We sell toys under our own brand online, and our customers ask for a very small indoor quadcopter with a camera, for children of eight and up.
Parcel damage and crafts returned because they no longer fly straight cost us the most, so the design should start there.

1. Volume: 100,000 a year.
2. Size: within 85 x 85 x 32 mm with the rotors turning, over everything that sticks out.
3. Mass: at most 30 g ready to fly.
4. Flight: 6 minutes on a charge at an average draw of 7.8 W, from one 3.7 V lithium cell.
5. Charging: the battery leaves the craft for our existing charger, which takes a two-pin polarised plug at 2.0 mm pitch.
6. Control: our existing 2.4 GHz hand controller, to 30 m. The craft holds its height by itself and has a stop command.
7. Picture: 640 x 480 live video, looking forward, sent to a phone over Wi-Fi.
8. Look: metallic red from above.
9. Owner's care: without tools, a child can change the battery, which goes in one way only. A parent can replace a damaged propeller and see which one belongs where.
10. Shipping: it works after a 1 m drop in its retail box.
11. Use: indoors and dry. It must not slide on or scratch a table.
12. Safety: EN 71-1 and EN 62115.
13. Cost: at most 12 US dollars ex works, without controller and charger.
14. Maker: a toy moulder with its own board assembly line. Its moulds take one side slide at most, and final assembly is by hand with simple tools and soldering irons.

## Design

**What 30 g and 7.8 W allow**

Six minutes at 7.8 W is 0.78 Wh, or 210 mAh at 3.7 V. I start with a 6 x 17 x 27 mm pouch of 6 g, which holds just that. At the 30 g limit each rotor carries 7.5 g. I aim for 26.4 g, so 6.6 g each. Four small motors take 6.4 g and the cell 6 g, which leaves 14 g for everything else. Walls must therefore stay near 1 mm.

The load cases are hover, full throttle, four blocked rotors after a crash, and the drop in the box.

**Rotors as large as the power needs**

I choose 32 mm propellers on a 38 mm square. They span 70 mm over the tips, with 5.9 mm between neighbouring discs. Hover should take about 1.8 A, or 6.8 W, of which about 1 W is electronics.

With 25 mm propellers the rotors' 5.8 W would grow by 32/25 to 7.4 W. Hover alone would then take 8.4 W, more than the whole 7.8 W. With 40 mm propellers and the same gap, the square grows to 46 mm and the span to 86 mm, which is over the limit.

**Brushed motors, straight on the propeller**

Brushless motors last longer, but each needs a six-switch bridge: 24 switches against four. The cost target decides for brushed coreless motors, 6 mm across and 12 mm long. Gearing would add a second shaft and bearings at every corner, so the propeller is pressed straight on the 0.8 mm motor shaft.

The motor runs free at 48,000 rpm. At 0.55 A through 1.4 ohm it keeps (3.7 - 0.77) / 3.7 of that, or 38,000 rpm. The propeller asks 0.35 mN m there, and the motor peaks at 0.9. With 3.7 V at the motor I estimate 9 g of lift per rotor, against 6.6 g in hover and 7.5 g at the mass limit. The bought motor's own bearings have to take this 0.09 N of axial pull. But the 2.5 A of full throttle loses 0.6 V in the cell, which would have to start from 4.3 V, and a full one has 4.2 V. The motor must therefore become stronger.

The propellers are moulded in nylon (PA6), which bends in a knock. One blade weighs about 35 mg, centred 8.7 mm out. At 38,000 rpm it pulls about 5 N on roughly 1.4 mm² at the hub, or 3.5 MPa. The bore is blind, so no shaft end is exposed.

Diagonal rotors turn the same way, so there are two hands of propeller. A wrong swap would bring the craft back as a return. One raised pip on each blade marks the clockwise propellers, as on their arms, and two mark the others.

**A ring round each rotor**

Bare blade tips would meet fingers and walls at 64 m/s. Four nylon rings, moulded in one piece, surround them at a distance of 2.4 mm and run into each other between the rotors. Three spokes below the blades carry each ring, on a bush that is pressed over the top of the motor pod. The propellers above only catch the guard if it comes loose: it grips 1.1 mm of each pod, and can rise 1.6 mm before it touches the blades. Its hold in a crash is to be tested. The guard weighs 1.4 g and widens the craft from 70 to 76 mm. Its red is in the plastic, with mica for a metallic sheen, as metallised rings could disturb the aerials.

**Two mouldings that part at the lens**

The circuit board could be the frame, with the motors in rings at its ends. But the pods leave only about 1 mm round each can for a ring, and every crash would load the soldered board. I use a moulded lower frame and top shell instead, both in ABS, with walls of 0.95 and 1 mm. At 100,000 a year moulding suits the price.

They meet 11.7 mm above the floor, at the height of the lens. The camera pocket, motor pods, flank slots and tail openings all open onto this seam, so they draw straight out of the mould. Only the battery bay needs a slide, from the tail.

Each motor is pressed between three ribs onto a ledge in the frame. The shell's pod roof, 0.2 mm above the can, stops it from lifting. Four tabs on the shell hook 0.27 mm under sprung loops on the frame. Ribs in the pods centre the shell on the motors, the loops hold it, and four 1.4 x 6 mm thread-forming screws from below then clamp frame, flight board and shell together.

**A metallised skin over two radios**

The red look comes from a metallised and lacquered shell, which would screen any aerial under it. A masked patch would show from above, so both aerials go outside. The controller's radio has a short whip through the left flank slot. The Wi-Fi aerial is a screened cable that leaves at the tail with its last 31 mm bared, a quarter wave at 2.45 GHz (300 / 2.45 / 4 = 30.6 mm). Both are flexible wire, which a parcel can bend without breaking. The flank slots also let air cross the boards.

**Two stacked boards**

Putting the Wi-Fi and camera circuits on the flight board would add 17.6 x 15.4 mm of area to a body 23 mm wide at the waist. They go on a second board 3 mm above. Two staggered four-pin headers carry it. They also mate half a turn round, but then the camera can't reach its pocket. Two pins in the shell keep the board there. The flight board is X-shaped and reaches along the arms to the motor leads and lamps. Foam between the boards shields the pressure sensor that holds the height. The camera is a bought module on a flexible circuit, locked into a socket on the upper board.

**A battery that a child can change**

A screwed hatch needs a tool, and a loose pouch can slip and gets handled by its leads. The cell is taped into a nylon tray that slides in from the tail. Two barbs lock it, and a pinch of about 2 N on ribbed pads frees it. The pads are wider than the bay, so the tray enters nose first only. A moulded roof parts the cell from the board and leaves it 0.6 mm to swell.

The charger fixes the plug. Its socket sits on the flight board at the tail, so no battery lead runs inside the body. Four blocked rotors on a full cell draw 4.2 / (0.25 + 1.4/4) = 7 A, and the connector is rated for 9 A. The cell gives 6.3 A steadily and 12.6 A only in bursts, so the controller has to cut a jam off quickly.

The cell's 10 A protection won't trip at 7 A, and the voltage sag wouldn't show a single blocked rotor. That draws 4.2 / (0.25 + 1.4) = 2.5 A, no more than full throttle, yet puts 9 W into its motor. A 0.02 ohm resistor under each motor's switch therefore shows the controller that motor's current. More than 1 A for 0.2 s, against 0.55 A at full throttle, stops all four rotors. At half throttle a blocked motor averages only 2.5 / 4 = 0.6 A, yet still takes 2.3 W, so the limit falls with the square of the throttle, to 0.25 A there.

**Feet**

Rubber feet, stretched over pegs under the motors, give grip and hold the battery box 1.2 mm off the table.

**Assembly and service**

Feet and motors go into the frame first, then the flight board, and the motor leads are soldered from above. The Wi-Fi board and camera follow. The aerials are laid over the frame's rim, the shell clicks on and the screws go in. The guard is pressed onto the pods, and the propellers and battery come last. Owners change propellers and battery by hand. A motor needs a soldering iron.

**Check against the brief**

- **Volume and maker:** met. The frame's mould has one slide, and the shell's and the guard's have none.
- **Size:** met as drawn, at about 76 x 80 x 27 mm with the guard and the Wi-Fi aerial included, but only while that wire stays bent across the tail. Pointing straight back, it makes the craft about 91 mm long, over the 85 mm, so it needs a holder, which isn't in the model yet. The larger bay must fit within the limit too.
- **Mass:** 26.4 g with the guard but without the larger cell and its motors, to be checked with them. They can't use all of the 3.6 g left, as hover at 30 g would take 5.8 x (30 / 26.4)^1.5 + 1 = 8.0 W.
- **Flight time:** missed at 7.8 W. Six minutes of hover uses 0.18 of 0.21 Ah, but an average of 7.8 W empties the cell even without the 0.5 V that 2.1 A loses in its 0.25 ohm. With that loss the cell must give 2.55 A, or 0.255 Ah. Such a pouch is 5 mm longer and 1.3 g heavier, and has room only toward the tail, so each rear rotor would carry 7.7 g. Its motor needs 3.4 V for that, and a cell at 3.7 V leaves it 3.2 V. Before release, a stronger motor, the larger cell and a bay to match have to be worked out together.
- **Charging:** met by the 2.0 mm plug.
- **Control range, height hold and stop:** to be tested.
- **Picture:** the camera gives 640 x 480. The link is to be tested.
- **Look:** met, by metal on the shell and mica in the guard.
- **Owner's care:** met for the battery. Propeller changes use no tools, but the grip after repeated changes is to be tested.
- **Shipping drop:** to be tested.
- **Flying straight:** not shown. It is to be measured before and after drops and crashes.
- **Table:** rubber is the only contact. Grip is to be tested.
- **Safety:** to be tested, with the cut-off of a jam. The rings shield the blade tips from the side. A finger can still reach the blades from above and below, which is the main risk. If they can hurt it, the guard needs bars there.
- **Cost:** not costed. Brushed direct drive, moulded parts and simple moulds serve it.

I accept that brushes wear and that the motors are soldered in. Other weak spots stay open. The model doesn't have the stronger motors, the larger cell, its bay and the Wi-Fi aerial's holder yet. The centre of mass lies an estimated 1.2 mm behind the middle, so each rear rotor carries about 7.0 g. Its motor needs 3.2 V for that, which is all that the cell leaves it at 3.7 V, so little lift remains for steering as the cell runs down. The stronger motors have to restore it. Only 1.6 mm of rubber lies under each peg, so a hard fall goes on into the frame. If that cracks in the drop test, the pegs must be shorter, with more rubber below.

design.py (build123d, millimetres) builds the pieces and their assembly, and ends with product, the parts list, where each made piece names the folder of its shop programs. Its other words: bodies: what moves as one, the first standing still; joins: how the copies of a body hold; joints: a tree, each at 0 in the pose drawn; flexible: thin and springy; cables: drawn only; order: each copy with the way it comes from, and how far; show: about six seconds of the product at work; yearly: how many are made in a year; spec: the ratings, loads, sizes and flows of such a product; drives: what moves each axis; tools: tool points with their payload; balances: it walks, flies, swims or balances. Part 1 of 2:

FILE: design.py
"""Nano camera quadcopter. The nose points to -y, the craft's left side to +x; the feet stand on z = 0."""

import functools
import math

from build123d import *


# ---- Layout
PITCH = 38  # side of the motor square
ARM = PITCH / math.sqrt(2)  # centre to motor axis
ARMS = (225, 315, 45, 135)  # front right, front left, rear left, rear right
SENSES = (1, -1, 1, -1)  # their rotors: 1 is anticlockwise from above
SEAM = 11.7  # where shell and frame meet; the lens looks out at this height
WAIST = 11.6  # centre to flank, at the seam
ARM_HALF = 3.6  # half an arm's width, at the seam
POD_R = 5.05  # motor pod, at the seam
POD_BLEND = 0.6  # where an arm runs into its pod
DRAFT = 1.5

# ---- Top shell
SHELL_WALL = 1
CROWN, ARM_TOP = 22.6, 17.8  # height of the back in the middle and at the motors
FULLNESS, WAIST_FADE, LEAN = 2.2, 0.6, 0.06  # the back's section: superellipse power, narrowing of the waist, side draft
POD_CURVE = [(POD_R, SEAM), (4.9, 14.4), (4.45, 16.9), (3.8, 18.9)]  # radius, height
COLLARS = [(3.65, 20.1), (2.65, 21.2)]  # radius, top
HUB_HOLE = 3.6
POD_ROOF = 18.9  # inside, over the motor can
TAB_R, TAB_H, TAB_ANGLE = 5.6, 1.2, 36  # latch tab on each pod; no prouder than the loop can spring
TAB_LEAD_IN = 0.35  # chamfer under each tab
VENTS = [((22, 1.7), (20.6, 0.85)), ((20.2, 2.2), (18.7, 1.3))]
VENT_W, VENT_FLOOR = 0.6, 16
BREATHERS, BREATHER_D = [(10, -7.9), (-6.7, 8.2)], 1  # holes in the back
FLANK_SLOT = (14, 2.6)  # length, height; air crosses the boards from one flank to the other
AERIAL_NOTCH = (-7.8, 2.4, 3)  # x, width at the rim, height; it narrows upward and gathers the Wi-Fi aerial as the shell closes
TAIL_HOOD = (7.4, 3.5)  # width, height; over the power socket
ARM_PIPS, PIP_PITCH, PIP_D, PIP_H = 16.4, 1.2, 0.7, 0.2
HOOD_W, HOOD_H, HOOD_Y = 7.4, 3.8, -12.3  # camera hood: width, height each side of the seam, front face
BARREL_D, BARREL_Y, LENS_HOLE = 6.2, -14.6, 3.9
STOPS, STOP_D, STOP_GAP = [(6.2, 4.2), (-6.2, -4.2)], 1.2, 0.2  # pins that keep the Wi-Fi board on its headers

# ---- Lower frame
FRAME_WALL = 0.95
BELLY, BELLY_EDGE = 7.3, 1  # underside of the arms, and its edge radius
BOWL_R, CUP_R, CUP_BOTTOM = 4.7, 3.9, 4.8
FAIRING_W, FAIRING_REACH = 3.6, 6.2  # cover of the motor leads, inboard of each cup
LOOP_R, LOOP_IN, LOOP_TOP, LOOP_ROOT = 6.3, 5.3, 14.7, 7.4  # latch loop; thick enough for the melt, and with legs long enough to spring
LOOP_ANGLE, WINDOW_ANGLE = 80, 52
LOOP_MOUTH = 5.85  # the lead-in for the tab opens to this radius
BAR_BOTTOM = SEAM + TAB_H + 0.2
DECK = BELLY + FRAME_WALL  # floor inside the arms
LEG_IN, LEG_OUT = 4.85, 5.8  # a loop's legs, where they leave the bowl
BOX_BOTTOM, BOX_SIDE, BOX_FRONT = 1.2, 11.4, -11  # battery box, outside
BOX_WALL, BOX_FLOOR = 1, 1.2
BOX_SIDE_HALF, BOX_FRONT_HALF = 8.2, 9.4  # half lengths of its side and front walls
STRAP_X, CATCH_SLIT, FRONT_SLIT = 12.1, (3.6, 5.2), (3, 4.2)
BAY_FLOOR, BAY_FRONT, BAY_LEDGE = BOX_BOTTOM + BOX_FLOOR, BOX_FRONT + FRAME_WALL, BELLY - 0.1
BAY_SIDE, BAY_HALF = BOX_SIDE - BOX_WALL - 0.1, 8.95  # half widths of the bay, for the tray and above the ledge for the cell
BAY_DRAFT, BAY_LEAD_IN = 0.52, 0.55  # it opens toward the tail, and its mouth is chamfered
BAY_WINDOW_HALF = 4.6  # air windows beside the roof
PEG_D, PEG_L, PEG_ROOT = 2.1, 3, 0.3  # carries a foot

# ---- Screws: thread-forming, 1.4 x 6, from below
SCREW_AT, SCREW_D, SCREW_L, SCREW_HEAD = 17, 1.4, 6, 2.7
SCREW_SEAT, SCREW_PILOT, SCREW_CLEAR, SCREW_WELL = 11.2, 1.1, 1.6, 2.9
BOSS_D = 2.8

# ---- Motor: coreless 6 x 12
MOTOR_D, MOTOR_L, MOTOR_NOSE = 6, 12, 2.2
SHAFT_D, SHAFT_OUT = 0.8, 4.5
MOTOR_TOP = POD_ROOF - 0.2
MOTOR_BOTTOM = MOTOR_TOP - MOTOR_L
MOTOR_SEAT, MOTOR_GRIP = 5.98, 5.9  # the cup, and the circle of its three crush ribs

# ---- Propeller
HUB_BOTTOM, HUB_H, HUB_D, HUB_SHANK = 19.7, 7.3, 3, 2.7
HUB_BORE, HUB_GRIP, HUB_LEAD_IN = 0.88, 0.7, 0.3  # blind bore, and the circle of the three flats that the shaft crushes
HUB_BORE_L = MOTOR_TOP + SHAFT_OUT - HUB_BOTTOM  # the shaft's end bottoms, so the hub can't be pushed onto the motor
HUB_PIN, HUB_WEB = 0.9, 0.7  # the dome is cored from above
BLADE_Z, BLADE_EDGE = 4.55, 0.25  # chord line above the hub's foot; land along the blade's edges
BLADE = [  # radius, leading edge, trailing edge, pitch angle, thickness
    (1, 0.95, -0.95, 38, 0.9), (2.8, 1.3, -1.45, 34, 0.8), (5, 1.8, -2.2, 29, 0.75), (7.5, 2.2, -2.7, 25, 0.7), (10, 2.25, -2.8, 22, 0.7),
    (12.2, 2.05, -2.6, 20, 0.65), (14, 1.65, -2.2, 19, 0.6), (15.3, 1.1, -1.7, 18, 0.55), (16, 0.45, -1, 18, 0.4)]
BLADE_PIPS = 3.4  # radius of a blade's first pip
BLADE_ANGLES = (136, 45, 139, 44)

# ---- Guard: four rings in one piece, pressed over the pods' lower collars
GUARD_R, GUARD_WALL = 18.4, 0.8  # inside radius, clear of the blade tips; neighbouring rings run into each other
GUARD_BOTTOM, GUARD_TOP = 22.8, 25.2
GUARD_BUSH, GUARD_FOOT, GUARD_SPOKE = 4.5, 19, 0.9  # radius and foot of each bush, and width of the spokes

# ---- Foot
FOOT_D, FOOT_TIP, FOOT_EDGE = 4.8, 2.9, 0.7
FOOT_BORE = 1.85

# ---- Battery: pouch cell 601725 with its protection board, in a clip-in tray
CELL_W, CELL_L, CELL_T = 17, 25, 6
CELL_HEAD, CELL_WIDEST = (15.5, 2, 5), 17.5  # the protection board under tape at its tail; the pack's greatest width
CELL_TAPE, CELL_SWELL = 0.1, 0.6
TRAY_WALL, TRAY_HALF, TRAY_H = 0.7, 10.25, 4.6
TRAY_FRONT, TRAY_LEAD_IN = BAY_FRONT + 0.1, 0.4
LATCH_END, LATCH_SLIT, LATCH_ROOT = 2.9, 1.05, 2  # free end of a latch arm, the gap round it, and the length of the post that it springs from
BARB, BARB_H, BARB_PLAY = 0.75, 3.8, 0.15  # it stands out, is lower than its slit, and ends short of the slit's rear edge
GRIP_RIBS, GRIP_X = (9.2, 10.9, 12.6), 12.8  # finger pad on each arm: y of its ribs, and how far they stand out
TAIL_TAB = (8, 5)
CELL_Y, CELL_Z = TRAY_FRONT + 0.3, BAY_FLOOR + TRAY_WALL
CELL_END = CELL_Y + CELL_L + CELL_HEAD[1]
CELL_LEAD_X, CELL_LEAD_Z, POWER_LEAD_D = (5.2, 6.4), 7.4, 1.1  # plus, minus; 24 AWG
BAY_TOP = CELL_Z + CELL_TAPE + CELL_T + CELL_SWELL
ROOF_TOP = BAY_TOP + 1.2  # the bay's roof parts the cell from the flight board

# ---- Battery connector: two-pin, 2.0 mm pitch; the socket lies in a notch of the flight board and looks out at the tail
SOCKET_AT, PLUG_PITCH = (-2.5, 13.1, 12.6), 2  # middle of its mouth
SOCKET_SIZE, SOCKET_PLAY = (5.4, 5, 3), 0.1
SOCKET_LEG, SOCKET_LEG_Y, SOCKET_LEG_HOLE = 0.65, 6.7, 1
PLUG_NOSE, PLUG_BODY, PLUG_FLANGE = (4.2, 3.2, 1.9), (4.8, 4, 2.6), (6, 0.8, 3.2)
CONTACT_GRIP = 0.02

# ---- Boards
BOARD_T, WIFI_T = 1, 0.8
BOARD_Z = ROOF_TOP + 1.5  # room for the parts on its underside
BOARD_TOP = BOARD_Z + BOARD_T
BOARD_INSET, BOARD_REACH, BOARD_FRONT = 1.4, 21.8, -9.7
PILOTS, PILOT_D, PILOT_HOLE = [(1.2, -8), (4.8, 8.6)], 1.2, 1.3  # pins on the bay's roof that locate and clock the flight board
MOTOR_PAD, MOTOR_LEAD_D = (20.5, 1.2), 0.5  # along and across an arm
LED_AT = 19.2
POWER_PADS = [(SOCKET_AT[0] + side * PLUG_PITCH / 2, SOCKET_LEG_Y) for side in (1, -1)]  # plus, minus
HEADERS = [(-8, 1.5), (8, -3)]  # staggered, so that the Wi-Fi board goes on one way only
HEADER_PINS, HEADER_PITCH, HEADER_PIN, HEADER_HOLE = 4, 1.27, 0.4, 0.65
HEADER_W, HEADER_H, RECEPTACLE_H = 1.8, 1, 2
STACK = HEADER_H + RECEPTACLE_H  # gap between the boards
RADIO_PAD, WIFI_PADS = (9.3, 4), [(-6.2, 5.2), (-6.5, 6.7)]  # the radio's whip; core and screen of the Wi-Fi aerial
BARO_AT, SENSOR_FOAM = (-4.4, 2.4), (5, 6, STACK)  # the foam fills the gap between the boards; the pressure sensor squeezes it by a third
FOAM_CORNER = 0.8
WIFI_SIZE, WIFI_Z = (17.6, 15.4), BOARD_TOP + STACK
WIFI_TOP = WIFI_Z + WIFI_T

# ---- Camera head: VGA module on a flexible circuit
CAMERA_BASE, CAMERA_BACK, CAMERA_BASE_T = 5.6, -10.1, 1.25
CAMERA_BARREL, CAMERA_BARREL_L, CAMERA_NOSE, CAMERA_L = 4.4, 3.5, 3.8, 4.3
LENS_D = 3.4
FLEX_W, FLEX_T, FLEX_IN = 5.4, 0.2, 2  # 17 ways at 0.3 pitch, and how far it goes into its socket
FLEX_SOCKET, FLEX_SOCKET_Y, FLEX_SLOT_Z = (6.6, 3.2, 1), -5.3, 0.45  # Hirose FH26-17S

UP = (Align.CENTER, Align.CENTER, Align.MIN)
DOWN = (Align.CENTER, Align.CENTER, Align.MAX)


def on_arm(angle, along, across=0, z=0):
    return Vector(along, across, z).rotate(Axis.Z, angle)


def header_pins(x=0, y=0):
    """Places of a header's pins, from front to rear."""
    return [(x, y + (k - (HEADER_PINS - 1) / 2) * HEADER_PITCH) for k in range(HEADER_PINS)]


def spine(radius):
    """Height of the shell's back at that distance from the middle."""
    return ARM_TOP + (CROWN - ARM_TOP) * math.cos(radius / ARM * math.pi / 2) ** 2


def pip_places(first, hand):
    """One pip for a rotor that turns clockwise, two for one that turns anticlockwise."""
    return [first, first + PIP_PITCH] if hand > 0 else [first]


def blend_radius(waist, half):
    """Radius of the arc that joins two arms and passes through the waist."""
    return (waist - half * math.sqrt(2)) / (math.sqrt(2) - 1)


def star(inset=0.0, reach=ARM):
    """Plan of the body at the seam: two crossed arms and four blends."""
    with BuildSketch() as plan:
        for angle in ARMS[:2]:
            Rectangle(2 * reach, 2 * (ARM_HALF - inset), rotation=angle)
        fillet(plan.vertices().sort_by_distance((0, 0, 0))[:4], blend_radius(WAIST, ARM_HALF) + inset)
    return plan.sketch


def revolved(points, angle=360):
    """A solid turned about z from (radius, height) corners; a third number rounds that corner."""
    with BuildPart() as solid:
        with BuildSketch(Plane.XZ.rotated((0, 0, -(angle % 360) / 2))) as profile:
            with BuildLine():
                Polyline([p[:2] for p in points], close=True)
            make_face()
            for r, z, *edge in points:
                if edge:
                    fillet(profile.vertices().sort_by_distance((r, z, 0))[0], edge[0])
        revolve(axis=Axis.Z, revolution_arc=angle)
    return solid.part


def drafted(x0, x1, y0, y1, z0, z1, draft=DRAFT):
    """A block that has its full size at z0 and narrows toward z1."""
    with BuildPart() as block:
        with BuildSketch(Plane.XY.offset(z0)):
            with Locations(((x0 + x1) / 2, (y0 + y1) / 2)):
                Rectangle(abs(x1 - x0), abs(y1 - y0))
        extrude(amount=z1 - z0, taper=draft)
    return block.part


def pip():
    """A raised dot that stands on z = 0, with its root below."""
    return revolved([(0, -0.4), (PIP_D / 2 + 0.05, -0.4), (PIP_D / 2 - 0.05, PIP_H), (0, PIP_H)])


def pod_creases(part, z0, z1):
    """The edges, between two heights, along which the arms run into their pods."""
    def crease(edge):
        middle = edge @ 0.5
        along, across = (abs(middle.X) + abs(middle.Y)) / math.sqrt(2), abs(abs(middle.X) - abs(middle.Y)) / math.sqrt(2)
        return z0 < middle.Z < z1 and ARM - POD_R < along < ARM - 2 and across > ARM_HALF / 2 and abs((edge @ 0).Z - (edge @ 1).Z) > 2
    return part.edges().filter_by(crease)


def back_rib(step, inset):
    """One of the ribs from rim to spine that shape half an arm; step runs from 0 at the waist to 1 at the motor."""
    points = []
    for k in range(13):
        turn = math.pi / 2 * k / 12
        rise = math.sin(turn)
        width = max(1 - rise**FULLNESS, 0) ** (1 / FULLNESS) * (1 - LEAN * rise)
        half, waist = (ARM_HALF - inset) * width, (WAIST - inset) * width**WAIST_FADE
        blend, start = blend_radius(waist, half), waist / math.sqrt(2)
        along = start + (ARM - start) * step
        arc = blend - math.sqrt(blend**2 - max(half + blend - along, 0) ** 2)
        flare = (start - half) ** 2 / (along - half) if width else 0  # higher up, the arms flare sooner into the crown
        across = half + width * arc + (1 - width) * flare
        top = spine(math.hypot(along, across)) - inset
        points.append(Vector(along, across, SEAM + (top - SEAM) * rise))
    return Edge.make_spline(points, parameters=list(range(13)))


@functools.cache
def back(inset=0.0):
    """The X-shaped back, lofted through its ribs and mirrored eight times; inset gives the room under it."""
    ribs = [back_rib(k / 16, inset) for k in range(17)]
    skin = Shell.make_loft([Wire([rib]) for rib in ribs]).face()
    end = ribs[-1].mirror(Plane.XZ)
    cap = Face(Wire([ribs[-1], end, Edge.make_line(ribs[-1] @ 0, end @ 0)]))
    faces = [face.transform_geometry(Matrix(Rot(0, 0, angle).wrapped.Transformation())) for angle in ARMS for face in (skin, skin.mirror(Plane.XZ))]
    faces += [cap.rotate(Axis.Z, angle) for angle in ARMS]
    rim = [edge for face in faces for edge in face.edges() if (edge @ 0.5).Z < SEAM + 0.01]
    return Solid(Shell([*faces, Face(Wire(rim))])).fix()


def pod():
    """Egg-shaped motor pod with its two collars and the latch tab, which points along +x."""
    (low_r, low_z), (top_r, top_z) = COLLARS
    with BuildPart() as part:
        with BuildSketch(Plane.XZ) as profile:
            with BuildLine():
                Spline(POD_CURVE, tangents=[(-0.03, 1), (-0.38, 1)])
                Polyline(POD_CURVE[-1], (low_r + 0.04, POD_CURVE[-1][1]), (low_r, low_z), (top_r + 0.04, low_z), (top_r, top_z), (0, top_z), (0, SEAM), POD_CURVE[0])
            make_face()
            fillet([profile.vertices().sort_by_distance((r, z, 0))[0] for r, z in COLLARS], 0.25)
        revolve(axis=Axis.Z)
        add(revolved([(POD_R - 0.5, SEAM), (TAB_R, SEAM), (TAB_R - 0.03, SEAM + TAB_H), (POD_R - 0.5, SEAM + TAB_H)], TAB_ANGLE))
    return part.part


def pod_room():
    """Inside of a pod: three ribs find the motor can before the tab meets its loop, and the seat above them stops the can from lifting."""
    seat = MOTOR_D / 2 + 0.05
    inner = [(r - SHELL_WALL, z) for r, z in POD_CURVE[:2]]
    rib = revolved([(POD_R - SHELL_WALL + 0.1, SEAM + 0.2), (seat + 0.12, SEAM + 1.5), (seat + 0.07, POD_ROOF - 1), (POD_R, POD_ROOF - 1)], 16)
    with BuildPart() as room:
        add(revolved([(0, SEAM), *inner, (3.65, 16.4), (seat + 0.03, POD_ROOF - 1), (seat, POD_ROOF), (0, POD_ROOF)]))
        with Locations([Rot(0, 0, angle) for angle in (-100, 0, 100)]):
            add(rib, mode=Mode.SUBTRACT)
    return room.part


def tab_lead_in():
    """What the chamfer under a latch tab takes away."""
    slope = 1.5
    return revolved([(TAB_R - TAB_LEAD_IN, SEAM), (TAB_R + 0.5, SEAM), (TAB_R + 0.4, SEAM + slope * (TAB_LEAD_IN + 0.05)), (TAB_R + 0.05, SEAM + slope * (TAB_LEAD_IN + 0.05))], TAB_ANGLE + 10)


def nose(side):
    """Camera hood and lens barrel, above (1) or below (-1) the seam."""
    with BuildPart() as part:
        add(drafted(-HOOD_W / 2, HOOD_W / 2, HOOD_Y, CAMERA_BACK + 0.6 * (side > 0), SEAM, SEAM + side * HOOD_H))
        fillet([e for e in part.edges() if abs(e.center().Z - SEAM) > 0.1 and e.center().Y < CAMERA_BACK - 0.3], 0.3)
        barrel = revolved([(0, 0), (BARREL_D / 2 + 0.1, 0), (BARREL_D / 2, HOOD_Y - BARREL_Y + 0.4, 0.2), (LENS_HOLE / 2, HOOD_Y - BARREL_Y + 0.5), (0, HOOD_Y - BARREL_Y + 0.5)])
        add(Location((0, HOOD_Y + 0.5, SEAM), (90, 0, 0)) * barrel)
        split(bisect_by=Plane.XY.offset(SEAM), keep=Keep.TOP if side > 0 else Keep.BOTTOM)
    return part.part


def camera_room():
    """Pocket for the camera head, half in the shell and half in the frame."""
    half, bore = CAMERA_BASE / 2 + 0.1, CAMERA_BARREL / 2 + 0.05
    with BuildPart() as room:
        for side in (1, -1):
            add(drafted(-half, half, CAMERA_BACK - CAMERA_BASE_T - 0.1, CAMERA_BACK + 1.5, SEAM, SEAM + side * (half - 0.05), 1))
            add(drafted(-half - 0.35, half + 0.35, CAMERA_BACK - CAMERA_BASE_T - 0.45, CAMERA_BACK + 1.5, SEAM, SEAM + side * 0.7, 30))  # lead-in
        steps = [(0, 1), (bore, 1), (bore, CAMERA_BARREL_L + 0.1), (LENS_HOLE / 2, CAMERA_BARREL_L + 0.15), (LENS_HOLE / 2, 5), (0, 5)]
        add(Location((0, CAMERA_BACK, SEAM), (90, 0, 0)) * revolved(steps))
    return room.part


def socket_room(side):
    """Notch for the power socket, above (1) or below (-1) the seam."""
    x, y, z = SOCKET_AT
    half = SOCKET_SIZE[0] / 2 + SOCKET_PLAY + 0.1
    return drafted(x - half, x + half, WAIST - 2.5, y + 1, SEAM, z + side * (SOCKET_SIZE[2] / 2 + SOCKET_PLAY), 2)


def tail_hood():
    (x, y, _), (width, height) = SOCKET_AT, TAIL_HOOD
    with BuildPart() as hood:
        add(drafted(x - width / 2, x + width / 2, WAIST - 1.2, y - 0.2, SEAM, SEAM + height))
        fillet([e for e in hood.edges() if e.center().Z > SEAM + 0.1 and e.center().Y > WAIST - 0.8], 0.3)
    return hood.part


def shell_notches():
    """Openings in the shell's rim: a slot in each flank, and at the tail the ways for the power socket and the Wi-Fi aerial."""
    (slot_l, slot_h), (x, width, height) = FLANK_SLOT, AERIAL_NOTCH
    slots = [drafted(side * (WAIST - 2), side * (WAIST + 3), -slot_l / 2, slot_l / 2, SEAM, SEAM + slot_h, 3) for side in (1, -1)]
    return [*slots, socket_room(1), drafted(x - width / 2, x + width / 2, WAIST - 1.5, WAIST + 4, SEAM, SEAM + height, 10)]


def shell_openings():
    """Vents that the LEDs shine through, breather holes, and the holes for the propeller hubs."""
    with BuildPart() as pins:
        with BuildSketch(Plane.XY.offset(VENT_FLOOR)):
            for angle in ARMS:
                for side in (1, -1):
                    for ends in VENTS:
                        a, b = (on_arm(angle, along, side * across) for along, across in ends)
                        SlotCenterPoint((a + b) / 2, b, VENT_W - 0.06)
            with Locations(BREATHERS):
                Circle(BREATHER_D / 2 - 0.05)
        extrude(amount=CROWN - VENT_FLOOR, taper=-0.7)
        with Locations([on_arm(angle, ARM, z=POD_ROOF) for angle in ARMS]):
            Cone(HUB_HOLE / 2 - 0.05, HUB_HOLE / 2 + 0.03, 4, align=UP)
    return pins.part


def shell_skin():
    """The shell's outside, as one solid."""
    with BuildPart() as skin:
        add(back())
        with PolarLocations(ARM, 4, 45):
            add(pod())
        fillet(pod_creases(skin, SEAM, POD_ROOF), POD_BLEND)
        add([nose(1), tail_hood()])
        with Locations([on_arm(angle, along, z=spine(along)) for angle, sense in zip(ARMS, SENSES) for along in pip_places(ARM_PIPS, sense)]):
            add(pip())
    return skin.part


@functools.cache
def shell_room():
    """All that is hollow in the shell, seen from below."""
    with BuildPart() as room:
        add(back(SHELL_WALL))
        with PolarLocations(ARM, 4, 45):
            add(pod_room())
            add(tab_lead_in())
        add([camera_room(), *shell_notches()])
    return room.part


def shell_bosses():
    """Four screw bosses with their pilot holes, which clamp the flight board, and two stops over the Wi-Fi board."""
    pilot = [(0, BOARD_TOP), (SCREW_PILOT / 2 + 0.2, BOARD_TOP), (SCREW_PILOT / 2, BOARD_TOP + 0.3), (SCREW_PILOT / 2 - 0.05, ARM_TOP), (0, ARM_TOP)]
    with BuildPart() as bosses:
        with Locations([on_arm(angle, SCREW_AT, z=BOARD_TOP) for angle in ARMS]):
            Cone(BOSS_D / 2, BOSS_D / 2 + 0.1, CROWN - BOARD_TOP, align=UP)
        with Locations([(x, y, WIFI_TOP + STOP_GAP) for x, y in STOPS]):
            Cone(STOP_D / 2 - 0.05, STOP_D / 2 + 0.05, CROWN - WIFI_TOP, align=UP)
        add(back(SHELL_WALL / 2), mode=Mode.INTERSECT)
        with PolarLocations(SCREW_AT, 4, 45):
            add(revolved(pilot), mode=Mode.SUBTRACT)
    return bosses.part


def make_top_shell():
    with BuildPart() as shell:
        add(shell_skin())
        add(shell_room(), mode=Mode.SUBTRACT)
        add(shell_bosses())
        add(shell_openings(), mode=Mode.SUBTRACT)
    return shell.part


def wedge(*levels):
    """A sector about +x whose opening changes with height, for draft; levels are (height, angle)."""
    reach = LOOP_R + 1
    with BuildPart() as sector:
        for z, angle in levels:
            half = reach * math.tan(math.radians(angle / 2))
            with BuildSketch(Plane.XY.offset(z)):
                Polygon((0, 0), (reach, -half), (reach, half), align=None)
        loft(ruled=True)
    return sector.part


def latch_window():
    """Opening in a latch loop, under its bar."""
    return wedge((BELLY, WINDOW_ANGLE + 3), (BAR_BOTTOM, WINDOW_ANGLE))


def leg_reliefs():
    """Notches in a bowl's wall behind the legs of its loop, which leave them free to spring from the deck up."""
    with BuildPart() as notches:
        add(revolved([(MOTOR_D / 2 + 0.4, DECK + 0.05), (LEG_IN, DECK + 0.05, 0.3), (LOOP_IN - 0.03, SEAM), (MOTOR_D / 2 + 0.4, SEAM)], 130))
        add(wedge((BELLY, LOOP_ANGLE + 1), (SEAM + 1, LOOP_ANGLE + 5)), mode=Mode.INTERSECT)
        add(wedge((BELLY, WINDOW_ANGLE - 1), (SEAM + 1, WINDOW_ANGLE - 5)), mode=Mode.SUBTRACT)
    return notches.part


def bowl():
    """Lower half of a pod, with +x outboard: latch loop, motor cup, lead fairing and the peg for a foot."""
    with BuildPart() as part:
        lead_in = [(LOOP_MOUTH, LOOP_TOP), (LOOP_IN + 0.02, LOOP_TOP - 0.9)]
        add(revolved([(BOWL_R - 0.6, LOOP_ROOT), (LEG_OUT - 0.6, LOOP_ROOT), (LEG_OUT, DECK), (LOOP_R, SEAM), (LOOP_R - 0.04, LOOP_TOP, 0.15), *lead_in, (LOOP_IN - 0.03, SEAM), (BOWL_R - 0.6, SEAM)], 130))
        add(wedge((BELLY, LOOP_ANGLE - 3), (SEAM, LOOP_ANGLE), (LOOP_TOP + 0.5, LOOP_ANGLE - 2)), mode=Mode.INTERSECT)
        add(latch_window(), mode=Mode.SUBTRACT)
        peg = [(PEG_D / 2, CUP_BOTTOM, PEG_ROOT), (PEG_D / 2 - 0.02, CUP_BOTTOM - PEG_L + 0.3), (PEG_D / 2 - 0.3, CUP_BOTTOM - PEG_L), (0, CUP_BOTTOM - PEG_L)]
        add(revolved([(0, SEAM), (POD_R, SEAM), (BOWL_R, BELLY - 0.1, 0.7), (CUP_R, BELLY - 0.1), (CUP_R - 0.1, CUP_BOTTOM, 0.6), *peg]))
        with BuildSketch(Plane.XY.offset(BELLY + 0.3)):
            SlotCenterPoint((-FAIRING_REACH / 2, 0), (-FAIRING_REACH + FAIRING_W / 2, 0), FAIRING_W + 0.2)
        with BuildSketch(Plane.XY.offset(CUP_BOTTOM + 0.1)):
            SlotCenterPoint((-2.2, 0), (-2.7, 0), FAIRING_W - 0.2)
        loft()
    return part.part


def bowl_room():
    """Inside of a bowl: the can is pressed between three ribs into the cup, onto a ledge; its leads pass inboard."""
    seat, floor = MOTOR_SEAT / 2, CUP_BOTTOM + FRAME_WALL
    with BuildPart() as room:
        add(revolved([(0, SEAM), (POD_R - FRAME_WALL, SEAM), (BOWL_R - FRAME_WALL, DECK), (seat + 0.2, DECK), (seat, DECK - 0.2), (seat, MOTOR_BOTTOM), (seat - 0.4, MOTOR_BOTTOM), (seat - 0.45, floor), (0, floor)]))
        with BuildSketch(Plane.XY.offset(DECK + 0.1)):
            SlotCenterPoint((-FAIRING_REACH / 2, 0), (-FAIRING_REACH + FAIRING_W / 2 - 0.3, 0), FAIRING_W - 2 * FRAME_WALL + 0.3)
        with BuildSketch(Plane.XY.offset(floor)):
            SlotCenterPoint((-2.2, 0), (-3, 0), FAIRING_W - 2 * FRAME_WALL)
        loft()
    return room.part


def motor_rib():
    """One of the ribs that grip a can, with a lead-in."""
    seat, top = MOTOR_GRIP / 2, SEAM - 0.5
    return revolved([(seat, DECK - 0.4), (BOWL_R - 0.5, DECK - 0.4), (POD_R - 0.5, top), (seat + 0.4, top), (seat + 0.03, top - 0.6)], 20)


def bay():
    """Battery bay, open to the tail: the belly holds the tray down, and the cell has room to swell under the roof."""
    with BuildPart() as room:
        for y, flare in ((BAY_FRONT, 0), (BOX_SIDE_HALF - 0.9, 0), (BOX_SIDE_HALF + 0.05, BAY_LEAD_IN), (PITCH / 2 + 4, BAY_LEAD_IN)):
            grow = (y - BAY_FRONT) * math.tan(math.radians(BAY_DRAFT))
            side = BAY_SIDE + grow + flare
            half = [(side, BAY_FLOOR - grow - flare), (side, BAY_LEDGE + grow), (BAY_HALF + grow, BAY_LEDGE + grow), (BAY_HALF + grow - 0.1, BAY_TOP + grow)]
            with BuildSketch(Plane.XZ.offset(-y)):
                Polygon(*half, *[(-x, z) for x, z in half[::-1]], align=None)
        loft(ruled=True)
    return room.part


def bay_roof():
    """Roof between cell and flight board, on four short walls; its front edge backs the camera head, and it carries the board's pilots."""
    wall, rear = BAY_HALF + FRAME_WALL + 0.2, PITCH / 2
    with BuildPart() as roof:
        add(drafted(-BAY_HALF + 0.2, BAY_HALF - 0.2, BAY_FRONT, rear, BAY_TOP - 0.2, ROOF_TOP))
        for side in (1, -1):
            for y0, y1 in ((-SCREW_AT / math.sqrt(2), -BAY_WINDOW_HALF), (BAY_WINDOW_HALF, rear)):
                add(drafted(side * (BAY_HALF - 0.4), side * wall, y0, y1, DECK - 0.2, ROOF_TOP))
        extrude(star(FRAME_WALL / 2), amount=SEAM, mode=Mode.INTERSECT)
        with Locations([(x, y, ROOF_TOP) for x, y in PILOTS]):
            height = BOARD_TOP + 0.3 - ROOF_TOP
            add(revolved([(0, 0), (PILOT_D / 2 + 0.04, 0), (PILOT_D / 2, height - 0.4), (PILOT_D / 2 - 0.3, height), (0, height)]))
    return roof.part


def box_slits():
    """Slits in the battery box: the tray's barbs click into the two at the sides."""
    top, bottom = BELLY - 0.3, BOX_BOTTOM - 1
    slits = [drafted(s * (BOX_SIDE - 1.4), s * (STRAP_X + 1), CATCH_SLIT[0] - 0.1, CATCH_SLIT[1] + 0.1, bottom, top, 1) for s in (1, -1)]
    return slits + [drafted(s * (FRONT_SLIT[0] - 0.1), s * (FRONT_SLIT[1] + 0.1), BOX_FRONT - 1, BOX_FRONT + 1.4, bottom, top, 1) for s in (1, -1)]


def box_windows():
    """Cooling slots in the floor of the battery box."""
    with BuildPart() as slots:
        with BuildSketch(Plane.XY.offset(BOX_BOTTOM - 1)):
            with Locations((-5, 0), (5, 0)):
                SlotOverall(11, 4, rotation=90)
        extrude(amount=BOX_FLOOR + 1.2, taper=3)
    return slots.part


def screw_well():
    """Well for a screw's head, with the hole for its shank."""
    return revolved([(0, BELLY - 0.5), (SCREW_WELL / 2 + 0.06, BELLY - 0.5), (SCREW_WELL / 2, SCREW_SEAT), (SCREW_CLEAR / 2, SCREW_SEAT), (SCREW_CLEAR / 2, BOARD_Z), (0, BOARD_Z)])


def frame_room():
    """All that is hollow in the frame, seen from above."""
    with BuildPart() as room:
        extrude(Pos(0, 0, SEAM) * star(FRAME_WALL), amount=DECK - SEAM, taper=DRAFT)
        fillet(room.faces().sort_by(Axis.Z)[0].edges(), 0.3)
        with PolarLocations(ARM, 4, 45):
            add(bowl_room())
            add(leg_reliefs())
        add([camera_room(), socket_room(-1)])
    return room.part


def make_lower_frame():
    with BuildPart() as frame:
        extrude(Pos(0, 0, SEAM) * star(), amount=BELLY - SEAM, taper=DRAFT)
        fillet(frame.faces().sort_by(Axis.Z)[0].edges(), BELLY_EDGE)
        with PolarLocations(ARM, 4, 45):
            add(bowl())
        fillet(pod_creases(frame, DECK, SEAM), POD_BLEND)
        add(nose(-1))
        top = DECK + 0.4
        add(drafted(-BOX_SIDE - 0.08, BOX_SIDE + 0.08, -BOX_SIDE_HALF, BOX_SIDE_HALF, top, BOX_BOTTOM, 0.7))
        add(drafted(-STRAP_X - 0.08, STRAP_X + 0.08, CATCH_SLIT[1] - 0.3, BOX_SIDE_HALF, top, BOX_BOTTOM, 0.7))
        add(drafted(-BOX_FRONT_HALF, BOX_FRONT_HALF, BOX_FRONT - 0.08, 0, top, BOX_BOTTOM, 0.7))
        add(frame_room(), mode=Mode.SUBTRACT)
        add(bay_roof())
        with PolarLocations(ARM, 4, 45):
            with PolarLocations(0, 3):
                add(motor_rib())
        with PolarLocations(SCREW_AT, 4, 45):  # bulkheads that carry the board
            add(revolved([(0, BELLY + 0.4), (SCREW_WELL / 2 + FRAME_WALL + 0.08, BELLY + 0.4), (SCREW_WELL / 2 + FRAME_WALL, BOARD_Z - 0.3), (SCREW_WELL / 2 + FRAME_WALL - 0.3, BOARD_Z), (0, BOARD_Z)]))
            add(drafted(-0.6, 0.6, -ARM_HALF + 0.5, ARM_HALF - 0.5, BELLY + 0.6, ROOF_TOP))
            add(screw_well(), mode=Mode.SUBTRACT)
        add([bay(), *box_slits(), box_windows()], mode=Mode.SUBTRACT)
    return frame.part


def chord_point(row, across, hand, lift=0.0):
    """A point on a blade's chord line; hand is 1 for a propeller that turns anticlockwise from above."""
    return Vector(row[0], hand * across, BLADE_Z + across * math.tan(math.radians(row[3])) + lift)


def propeller(hand):
    """Two twisted blades, flat below and arched above, on a domed hub. The blades are a little thick for the melt's sake."""
    sections = []
    for row in BLADE:
        _, lead, trail, _, thick = row
        top, bottom = ([chord_point(row, c, hand, side * BLADE_EDGE / 2) for c in (lead, trail)] for side in (1, -1))
        crest = chord_point(row, lead - 0.42 * (lead - trail), hand, thick - BLADE_EDGE / 2)
        sections.append(Face(Wire([Edge.make_spline([top[0], crest, top[1]]), *Wire.make_polygon([top[1], bottom[1], bottom[0], top[0]], close=False).edges()])))
    with BuildPart() as blade:
        loft(sections)
        with Locations([(radius, 0, BLADE_Z + BLADE[1][4] - BLADE_EDGE / 2) for radius in pip_places(BLADE_PIPS, hand)]):
            add(pip())
    with BuildPart() as part:
        add(revolved([(0, 0), (HUB_SHANK / 2 - 0.05, 0), (HUB_SHANK / 2 + 0.05, BLADE_Z - 1.6), (HUB_D / 2, BLADE_Z - 1.2), (HUB_D / 2, HUB_H, 1.25), (0, HUB_H)]))
        with PolarLocations(0, 2):
            add(blade.part)
        add([hub_bore(), hub_coring()], mode=Mode.SUBTRACT)
    return part.part


def hub_bore():
    with BuildPart() as pin:
        with BuildSketch():
            Circle(HUB_BORE / 2)
            RegularPolygon(HUB_GRIP / 2, 3, major_radius=False, mode=Mode.INTERSECT)
        extrude(amount=HUB_BORE_L)
        Cone(HUB_BORE / 2 + 0.15, HUB_GRIP / 2 - 0.02, HUB_LEAD_IN, align=UP)
    return pin.part


def hub_coring():
    floor = HUB_BORE_L + HUB_WEB
    return revolved([(0, floor), (HUB_PIN / 2 - 0.02, floor), (HUB_PIN / 2 + 0.02, HUB_H), (0, HUB_H)])


def make_propeller_cw():
    return propeller(-1)


def make_propeller_ccw():
    return propeller(1)


def guard_ring():
    """A rotor's ring. Its bush grips the pod's lower collar by three flats, and its spokes rise to the ring outside the blade tips."""
    (grip, seat), (inner, top) = COLLARS
    rim = GUARD_R + GUARD_WALL
    with BuildPart() as spoke:
        with BuildSketch(Plane.XZ):
            Polygon((GUARD_BUSH - 0.5, seat), (GUARD_R - 0.9, seat + 0.7), (rim - 0.3, GUARD_BOTTOM - 0.6), (rim - 0.3, GUARD_BOTTOM + 0.6),
                    (GUARD_R + 0.1, GUARD_BOTTOM + 0.6), (GUARD_R - 1.2, seat + 1.7), (GUARD_BUSH - 0.5, seat + 1), align=None)
        extrude(amount=GUARD_SPOKE / 2, both=True)
    with BuildPart() as part:
        add(revolved([(inner + 0.15, GUARD_FOOT), (GUARD_BUSH, GUARD_FOOT), (GUARD_BUSH - 0.05, top), (inner + 0.15, top)]))
        with BuildSketch(Plane.XY.offset(GUARD_FOOT)):
            Circle(grip + 0.15)
            RegularPolygon(grip - 0.03, 3, major_radius=False, mode=Mode.INTERSECT)
        extrude(amount=seat - GUARD_FOOT, mode=Mode.SUBTRACT)
        with PolarLocations(0, 3):
            add(spoke.part)
        add(revolved([(GUARD_R, GUARD_BOTTOM), (rim, GUARD_BOTTOM), (rim - 0.04, GUARD_TOP), (GUARD_R + 0.04, GUARD_TOP)]))
    return part.part


def make_guard():
    with BuildPart() as guard:
        with PolarLocations(ARM, 4, 45):
            add(guard_ring())
    return guard.part


def foot_socket():
    """The foot is stretched over its peg."""
    bore, floor = FOOT_BORE / 2, CUP_BOTTOM - PEG_L - 0.2
    return revolved([(0, CUP_BOTTOM), (PEG_D / 2 + PEG_ROOT, CUP_BOTTOM), (bore, CUP_BOTTOM - 0.5), (bore - 0.02, floor), (0, floor)])


def make_foot():
    with BuildPart() as foot:
        Cone(FOOT_TIP / 2, FOOT_D / 2, CUP_BOTTOM, align=UP)
        fillet(foot.edges().group_by(Axis.Z)[0], FOOT_EDGE)
        add(foot_socket(), mode=Mode.SUBTRACT)
    return foot.part


def tray_nose():
    """What the chamfer under the tray's nose takes away."""
    with BuildPart() as wedge:
        with BuildSketch(Plane.YZ):
            Polygon((TRAY_FRONT - 1, 0), (TRAY_FRONT + 2 * TRAY_LEAD_IN, 0), (TRAY_FRONT, TRAY_LEAD_IN), (TRAY_FRONT - 0.9, TRAY_LEAD_IN), align=None)
        extrude(amount=TRAY_HALF + 1, both=True)
    return wedge.part


def make_battery_tray():
    """Carries the cell. Two square-backed barbs lock in the box's slits until the ribbed pads are pinched; the pads are wider than the bay, so it goes in nose first only."""
    inner, rear, wall = CELL_WIDEST / 2 + 0.05, CELL_END + 0.3, TRAY_WALL + 0.05
    guide_x, guide_end, arm_x, root, catch = TRAY_HALF - 0.1, LATCH_END - LATCH_SLIT, TRAY_HALF - wall, rear - LATCH_ROOT, CATCH_SLIT[1] - BARB_PLAY
    tab_w, tab_l = TAIL_TAB
    guide = [(inner, TRAY_FRONT), (inner + wall, TRAY_FRONT), (guide_x, TRAY_FRONT + 1.5), (guide_x, guide_end), (guide_x - wall, guide_end), (guide_x - wall, TRAY_FRONT + 1.7), (inner, TRAY_FRONT + 0.3)]
    pad = [point for y in GRIP_RIBS for point in ((TRAY_HALF, y - wall / 2), (GRIP_X, y - wall / 2), (GRIP_X, y + wall / 2), (TRAY_HALF, y + wall / 2))]
    arm = [(arm_x, LATCH_END), (TRAY_HALF - 0.2, LATCH_END), (TRAY_HALF, LATCH_END + 0.4), *pad, (TRAY_HALF, rear + wall - 0.1), (inner, rear + wall - 0.1), (inner, root), (arm_x - 0.3, root), (arm_x, root - 0.3)]
    barb = [(TRAY_HALF - 0.3, catch - 2), (TRAY_HALF + BARB, catch - 0.35), (TRAY_HALF + BARB, catch), (TRAY_HALF - 0.3, catch)]  # 32 degrees in, square out
    floor = [(inner + 0.3, TRAY_FRONT), (guide_x - 0.3, TRAY_FRONT + 1.6), (guide_x - 0.3, guide_end - 0.1), (arm_x - LATCH_SLIT, guide_end - 0.1), (arm_x - LATCH_SLIT, root + 0.1), (inner + 0.4, root + 0.1),
             (inner + 0.4, rear + 0.4), (tab_w / 2 + 1, rear + 0.4), (tab_w / 2, rear + wall + tab_l)]
    mirrored = lambda half: [(-x, y) for x, y in half[::-1]]
    bar = lambda half, y: [(half, y), (half, y + wall), (-half, y + wall), (-half, y)]
    uprights = [*((way(half), height) for half, height in ((guide, TRAY_H), (arm, TRAY_H), (barb, BARB_H)) for way in (list, mirrored)),
                (bar(inner + 0.4, rear), TRAY_WALL + CELL_T),  # tail wall
                *((bar(tab_w / 2 - 0.2, rear + tab_l - back), 2 * TRAY_WALL) for back in (0.1, 2.1))]  # ribs on the tail tab
    with BuildPart() as tray:
        with BuildSketch():
            Polygon(*floor, *mirrored(floor), align=None)
            with Locations([(x, CELL_Y + CELL_L / 2) for x in (-5, 0, 5)]):
                SlotOverall(16, 2.6, rotation=90, mode=Mode.SUBTRACT)
        extrude(amount=TRAY_WALL)
        for outline, height in uprights:
            with BuildSketch() as foot:
                Polygon(*outline, align=None)
            with BuildSketch(Plane.XY.offset(height)):
                add(foot.sketch)
                offset(amount=-0.01 * height, kind=Kind.INTERSECTION)
            loft(ruled=True)
        lead_room = POWER_LEAD_D / 2 + 0.1
        add(drafted(CELL_LEAD_X[0] - lead_room - 0.1, CELL_LEAD_X[1] + lead_room + 0.1, rear - 1, rear + 2, TRAY_WALL + CELL_T, CELL_LEAD_Z - BAY_FLOOR - lead_room, 2), mode=Mode.SUBTRACT)
        add(tray_nose(), mode=Mode.SUBTRACT)
    return tray.part


def make_flight_board():
    with BuildPart() as board:
        with BuildSketch() as plan:
            add(star(BOARD_INSET, BOARD_REACH))
            fillet(plan.vertices().sort_by_distance((0, 0, 0))[-8:], 0.8)
            with Locations((0, BOARD_FRONT)):  # the camera's flexible circuit rises here
                RectangleRounded(CAMERA_BASE + 2, 3, 0.6, align=(Align.CENTER, Align.MAX), mode=Mode.SUBTRACT)
            with Locations((SOCKET_AT[0], SOCKET_AT[1] - SOCKET_SIZE[1] - SOCKET_PLAY)):
                RectangleRounded(SOCKET_SIZE[0] + 4 * SOCKET_PLAY, SOCKET_SIZE[1], 0.5, align=(Align.CENTER, Align.MIN), mode=Mode.SUBTRACT)
            with PolarLocations(SCREW_AT, 4, 45):
                Circle(SCREW_CLEAR / 2, mode=Mode.SUBTRACT)
            with Locations(PILOTS):
                Circle(PILOT_HOLE / 2, mode=Mode.SUBTRACT)
            with Locations(POWER_PADS):
                Circle(SOCKET_LEG_HOLE / 2, mode=Mode.SUBTRACT)
            with Locations([pin for header in HEADERS for pin in header_pins(*header)]):
                Circle(HEADER_HOLE / 2, mode=Mode.SUBTRACT)
        extrude(amount=BOARD_T)
    return board.part


def make_wifi_board():
    with BuildPart() as board:
        with BuildSketch():
            RectangleRounded(*WIFI_SIZE, 1)
            with Locations([pin for header in HEADERS for pin in header_pins(*header)]):
                Circle(HEADER_HOLE / 2, mode=Mode.SUBTRACT)
        extrude(amount=WIFI_T)
    return board.part


def make_stack_header():
    """Pin header on the flight board."""
    with BuildPart() as header:
        Box(HEADER_W, HEADER_PINS * HEADER_PITCH, HEADER_H, align=UP)
        with BuildSketch(Plane.XY.offset(-BOARD_T - 0.6)):
            with Locations(header_pins()):
                Rectangle(HEADER_PIN, HEADER_PIN)
        extrude(amount=BOARD_T + 0.6 + STACK - 0.3)
        chamfer(header.edges().group_by(Axis.Z)[-1], 0.12)
    return header.part


def make_stack_receptacle():
    """Hangs under the Wi-Fi board and grips a header's pins."""
    with BuildPart() as receptacle:
        Box(HEADER_W, HEADER_PINS * HEADER_PITCH + 0.3, RECEPTACLE_H, align=DOWN)
        with Locations(header_pins()):
            Box(HEADER_PIN, HEADER_PIN / 2, WIFI_T + 0.4, align=UP)
        with Locations([(x, y, -RECEPTACLE_H) for x, y in header_pins()]):
            Box(HEADER_PIN - CONTACT_GRIP, HEADER_PIN, RECEPTACLE_H - 0.2, align=UP, mode=Mode.SUBTRACT)
            Cone(HEADER_PIN + 0.1, HEADER_PIN / 2, 0.3, align=UP, mode=Mode.SUBTRACT)  # lead-in
    return receptacle.part


def make_flex_socket():
    """Flip-lock socket for the camera's flexible circuit, with its mouth toward -y."""
    with BuildPart() as socket:
        Box(*FLEX_SOCKET, align=UP)
        with Locations((0, -FLEX_SOCKET[1] / 2, FLEX_SLOT_Z)):
            Box(FLEX_W, FLEX_IN, FLEX_T - CONTACT_GRIP, align=(Align.CENTER, Align.MIN, Align.CENTER), mode=Mode.SUBTRACT)
    return socket.part


def make_sensor_foam():
    with BuildPart() as pad:
        with BuildSketch():
            RectangleRounded(*SENSOR_FOAM[:2], FOAM_CORNER)
        extrude(amount=SENSOR_FOAM[2])
    return pad.part


def make_motor_can():
    with BuildPart() as can:
        with Locations((0, 0, -MOTOR_L / 2)):
            Cylinder(MOTOR_D / 2, MOTOR_L)
        fillet(can.edges().group_by(Axis.Z)[-1], 0.4)  # drawn can: rounded at the front, rolled over the plastic cap at the rear
        with Locations((0, 0, 0.2)):
            Cylinder(MOTOR_NOSE / 2, 0.6)
        with Locations((0, 0, -MOTOR_L)):
            Cylinder(MOTOR_D / 2 - 0.5, 0.8, mode=Mode.SUBTRACT)  # the rear cap lies 0.4 inside the rim
        with PolarLocations(MOTOR_D * 0.3, 3, 90):
            Hole(0.35, 0.6)  # vent dimples
        with Locations((0, 0, 0.5)):
            Hole(SHAFT_D / 2 + 0.03, MOTOR_L - 1.5)
    return can.part


def make_motor_shaft():
    with BuildPart() as shaft:
        with Locations((0, 0, SHAFT_OUT)):
            Cylinder(SHAFT_D / 2, SHAFT_OUT + MOTOR_L - 3, align=(Align.CENTER, Align.CENTER, Align.MAX))
        chamfer(shaft.edges().group_by(Axis.Z)[-1], 0.1)
    return shaft.part


def make_camera_head():
    """Sensor base and lens barrel; it looks along +z from its back."""
    with BuildPart() as head:
        Box(CAMERA_BASE, CAMERA_BASE, CAMERA_BASE_T, align=UP)
        Cylinder(CAMERA_BARREL / 2, CAMERA_BARREL_L, align=UP)
        Cylinder(CAMERA_NOSE / 2, CAMERA_L, align=UP)
        with Locations((0, 0, CAMERA_L)):
            Hole(LENS_D / 2, 0.7)
    return head.part


def make_camera_lens():
    with BuildPart() as lens:
        with BuildSketch(Plane.XZ):
            with BuildLine():
                Polyline((0, 0.9), (0, 0), (LENS_D / 2, 0), (LENS_D / 2, 0.5))
                TangentArc((0, 0.9), (LENS_D / 2, 0.5), tangent=(1, 0))
            make_face()
        revolve(axis=Axis.Z)
    return lens.part


def make_camera_flex():
    """Flexible circuit from the back of the camera head into its socket on the Wi-Fi board."""
    y, z, mouth = CAMERA_BACK + FLEX_T / 2, WIFI_TOP + FLEX_SLOT_Z, FLEX_SOCKET_Y - FLEX_SOCKET[1] / 2
    with BuildPart() as flex:
        with BuildLine(Plane.YZ) as path:
            FilletPolyline((y, SEAM + 0.4), (y, z - 3.2), (mouth - 1.2, z), (mouth + FLEX_IN, z), radius=1.5)
        with BuildSketch(Plane.XY.offset(SEAM + 0.4)):
            with Locations((0, y)):
                Rectangle(FLEX_W, FLEX_T)
        sweep(path=path.line)
    return flex.part


def make_cell():
    """Pouch with its protection board under tape at the tail end."""
    with BuildPart() as cell:
        Box(CELL_W, CELL_L, CELL_T, align=(Align.CENTER, Align.MIN, Align.MIN))
        with Locations((0, CELL_L, CELL_T / 2)):
            Box(*CELL_HEAD, align=(Align.CENTER, Align.MIN, Align.CENTER))
        fillet(cell.edges().filter_by(Axis.Y), 1.2)
        fillet(cell.faces().sort_by(Axis.Y)[0].edges(), 0.6)
    return cell.part


def plug_nose(grip=0.0):
    """The keyed part of the plug that goes into the socket, from y = 0 inward."""
    with BuildPart() as nose:
        Box(PLUG_NOSE[0] - grip, *PLUG_NOSE[1:], align=(Align.CENTER, Align.MAX, Align.CENTER))
        Box(0.9, PLUG_NOSE[1], PLUG_NOSE[2] / 2 + 0.3, align=(Align.CENTER, Align.MAX, Align.MIN))  # key
    return nose.part

def make_power_socket():
    """Its mouth is at y = 0; its two legs lie on the flight board and turn down through it."""
    back, hole, board = -SOCKET_SIZE[1], SOCKET_LEG_Y - SOCKET_AT[1], BOARD_TOP - SOCKET_AT[2]
    with BuildPart() as socket:
        Box(*SOCKET_SIZE, align=(Align.CENTER, Align.MAX, Align.CENTER))
        fillet(socket.edges().filter_by(Axis.Z).group_by(Axis.Y)[0], 0.4)
        add(plug_nose(CONTACT_GRIP), mode=Mode.SUBTRACT)
        with Locations([(side * PLUG_PITCH / 2, hole - SOCKET_LEG / 2, board) for side in (1, -1)]):
            Box(SOCKET_LEG, back - hole + SOCKET_LEG, SOCKET_LEG - 0.15, align=(Align.CENTER, Align.MIN, Align.MIN))
            Box(SOCKET_LEG, SOCKET_LEG, BOARD_T + 0.6, align=(Align.CENTER, Align.MIN, Align.MAX))
    return socket.part


def make_battery_plug():
    with BuildPart() as plug:
        add(plug_nose())
        chamfer(plug.faces().sort_by(Axis.Y)[0].edges().filter_by(Axis.Z).group_by(SortBy.LENGTH)[-1], 0.3)
        Box(*PLUG_BODY, align=(Align.CENTER, Align.MIN, Align.CENTER))
        with Locations((0, PLUG_BODY[1], 0)):
            Box(*PLUG_FLANGE, align=(Align.CENTER, Align.MAX, Align.CENTER))  # finger flange
    return plug.part


def make_screw():
    with BuildPart() as screw:
        add(revolved([(0, -SCREW_L), (0.15, -SCREW_L), (SCREW_D / 2, 1.1 - SCREW_L), (SCREW_D / 2, 0), (SCREW_HEAD / 2, 0), (SCREW_HEAD / 2, 1.15, 0.55), (0, 1.15)]))
        with Locations((0, 0, 1.15)):
            for angle in (0, 90):
                Box(1.5, 0.35, 1.2, rotation=(0, 0, angle), mode=Mode.SUBTRACT)  # cross recess
    return screw.part


if __name__ == "__main__":
    can, shaft, foot, screw = make_motor_can(), make_motor_shaft(), make_foot(), make_screw()
    cw, ccw = make_propeller_cw(), make_propeller_ccw()
    header, receptacle = make_stack_header(), make_stack_receptacle()
    hubs = [Location(on_arm(angle, ARM, z=HUB_BOTTOM), (0, 0, turn)) for angle, turn in zip(ARMS, BLADE_ANGLES)]
    assembly = Compound(children=[
        Location() * make_lower_frame(),  # Lower frame-1
        Location() * make_top_shell(),  # Top shell-1
        Location() * make_guard(),  # Guard-1
        *[Location(on_arm(angle, ARM)) * foot for angle in ARMS],  # Foot
        *[Location(on_arm(angle, ARM, z=MOTOR_TOP)) * can for angle in ARMS],  # Motor can
        *[Location(on_arm(angle, ARM, z=MOTOR_TOP)) * shaft for angle in ARMS],  # Motor shaft
        *[hub * ccw for hub in hubs[0::2]],  # Propeller CCW
        *[hub * cw for hub in hubs[1::2]],  # Propeller CW
        Location((0, 0, BOARD_Z)) * make_flight_board(),  # Flight board-1
        *[Location((*place, BOARD_TOP)) * header for place in HEADERS],  # Stack header
        Location((*BARO_AT, BOARD_TOP)) * make_sensor_foam(),  # Sensor foam-1
        Location((0, 0, WIFI_Z)) * make_wifi_board(),  # WiFi board-1
        *[Location((*place, WIFI_Z)) * receptacle for place in HEADERS],  # Stack receptacle
        Location((0, FLEX_SOCKET_Y, WIFI_TOP)) * make_flex_socket(),  # Flex socket-1
        Location((0, CAMERA_BACK, SEAM), (90, 0, 0)) * make_camera_head(),  # Camera head-1
        Location((0, CAMERA_BACK - CAMERA_L + 0.7, SEAM), (90, 0, 0)) * make_camera_lens(),  # Camera lens-1
        Location() * make_camera_flex(),  # Camera flex-1
        *[Location(on_arm(angle, SCREW_AT, z=SCREW_SEAT), (180, 0, 0)) * screw for angle in ARMS],  # Screw
        Location((0, 0, BAY_FLOOR)) * make_battery_tray(),  # Battery tray-1
        Location((0, CELL_Y, CELL_Z)) * make_cell(),  # Cell-1
        Location(SOCKET_AT) * make_power_socket(),  # Power socket-1
        Location(SOCKET_AT) * make_battery_plug(),  # Battery plug-1
    ])


def lead(d, colour, *stations):
    """A wire on the airframe through (point, direction) stations."""
    return {"d": d, "finish": f"{colour} pvc", "through": [["airframe", list(point), list(way)] for point, way in stations]}


def motor_lead(angle, side, colour):
    """From the brush cap under the can's rim, up the fairing and beside the can, then over the board's tip into its hole from above."""
    along, across = MOTOR_PAD
    rise, bend = ARM - MOTOR_D / 2 - MOTOR_LEAD_D, 3 * MOTOR_LEAD_D
    return lead(MOTOR_LEAD_D, colour,
                (on_arm(angle, ARM - 0.4, side * 0.5, MOTOR_BOTTOM + 0.2), on_arm(angle, -1, 0, -0.7)),
                (on_arm(angle, ARM - 2.6, side * 0.35, MOTOR_BOTTOM - 0.5), on_arm(angle, -1, 0, 0)),
                (on_arm(angle, rise - 0.85, side * 0.35, DECK - 0.4), (0, 0, 1)),
                (on_arm(angle, rise, side * 0.35, BOARD_TOP), (0, 0, 1)),
                (on_arm(angle, (rise + along) / 2, side * (0.35 + across) / 2, BOARD_TOP + bend), on_arm(angle, along - rise, side * (across - 0.35), 0)),
                (on_arm(angle, along, side * across, BOARD_TOP), (0, 0, -1)))


def power_lead(k, colour):
    """From the cell through the slot in the tray's tail wall, and in a loop up to the plug; k is 0 for plus and 1 for minus."""
    _, y, z = SOCKET_AT
    cell_x, plug_x = CELL_LEAD_X[k], POWER_PADS[k][0]
    turn, radius = CELL_END + 4, math.hypot(cell_x - plug_x, z - CELL_LEAD_Z) / 2
    return lead(POWER_LEAD_D, colour, ((cell_x, CELL_END, CELL_LEAD_Z), (0, 1, 0)), ((cell_x, turn, CELL_LEAD_Z), (0, 1, 0)),
                (((cell_x + plug_x) / 2, turn + radius, (CELL_LEAD_Z + z) / 2), (plug_x - cell_x, 0, z - CELL_LEAD_Z)),
                ((plug_x, turn, z), (0, -1, 0)), ((plug_x, y + PLUG_BODY[1], z), (0, -1, 0)))


def aerials():
    """Both stand clear of the metallised shell: the radio's whip leaves by the left flank, and the Wi-Fi's screened cable by the tail, where its last 31 mm are bared."""
    (core, screen), notch_x = WIFI_PADS, AERIAL_NOTCH[0]
    bared = ((-6.6, 21.5, 10.5), (0.3, 1, -0.3))
    return [lead(0.6, "black", ((*RADIO_PAD, BOARD_TOP + 0.3), (1, 0, 0)), ((WAIST + 1, RADIO_PAD[1] - 0.3, BOARD_TOP + 0.1), (1, -0.3, -0.25)), ((22, -1, 7.5), (1, -0.5, -0.7))),
            lead(0.8, "black", ((*core, WIFI_TOP + 0.4), (-0.2, 1, 0)), ((*screen, WIFI_TOP + 0.4), (-0.2, 1, 0)), ((notch_x + 0.6, WAIST - 1.8, WIFI_Z - 0.5), (-0.2, 0.7, -1)),
                 ((notch_x, WAIST + 1, BOARD_TOP + 0.3), (-0.05, 1, -0.35)), bared),
            lead(0.5, "white", bared, ((-1, 29.5, 8.5), (1, 0.85, -0.1)), ((16.5, 41.5, 7.5), (1, 0.65, -0.03)))]


ROTORS = ("front right rotor", "front left rotor", "rear left rotor", "rear right rotor")
PROPELLERS = ("Propeller CCW-1", "Propeller CW-1", "Propeller CCW-2", "Propeller CW-2")
LEAD_COLOURS = {1: ("white", "black"), -1: ("red", "blue")}
MOTOR = "coreless motor 6 x 12, shaft 0.8, 3.7 V, 48000 rpm"
CAMERA = "camera module 640 x 480 with JPEG coder, 2.8 V with 3.3 V signals, on a 17-way flexible circuit, 0.3 mm pitch"
CONNECTOR = "two-pin polarised battery connector, 2.0 mm pitch, 9 A, 15 A burst"
FOUR = range(1, 5)


def spin(*turns):
    return {name: sense * 360 * n for name, sense, n in zip(ROTORS, SENSES, turns)}


product = {
    "name": "Nano camera quadcopter",  # the craft alone, without hand controller, charger or firmware
    "yearly": 100000,
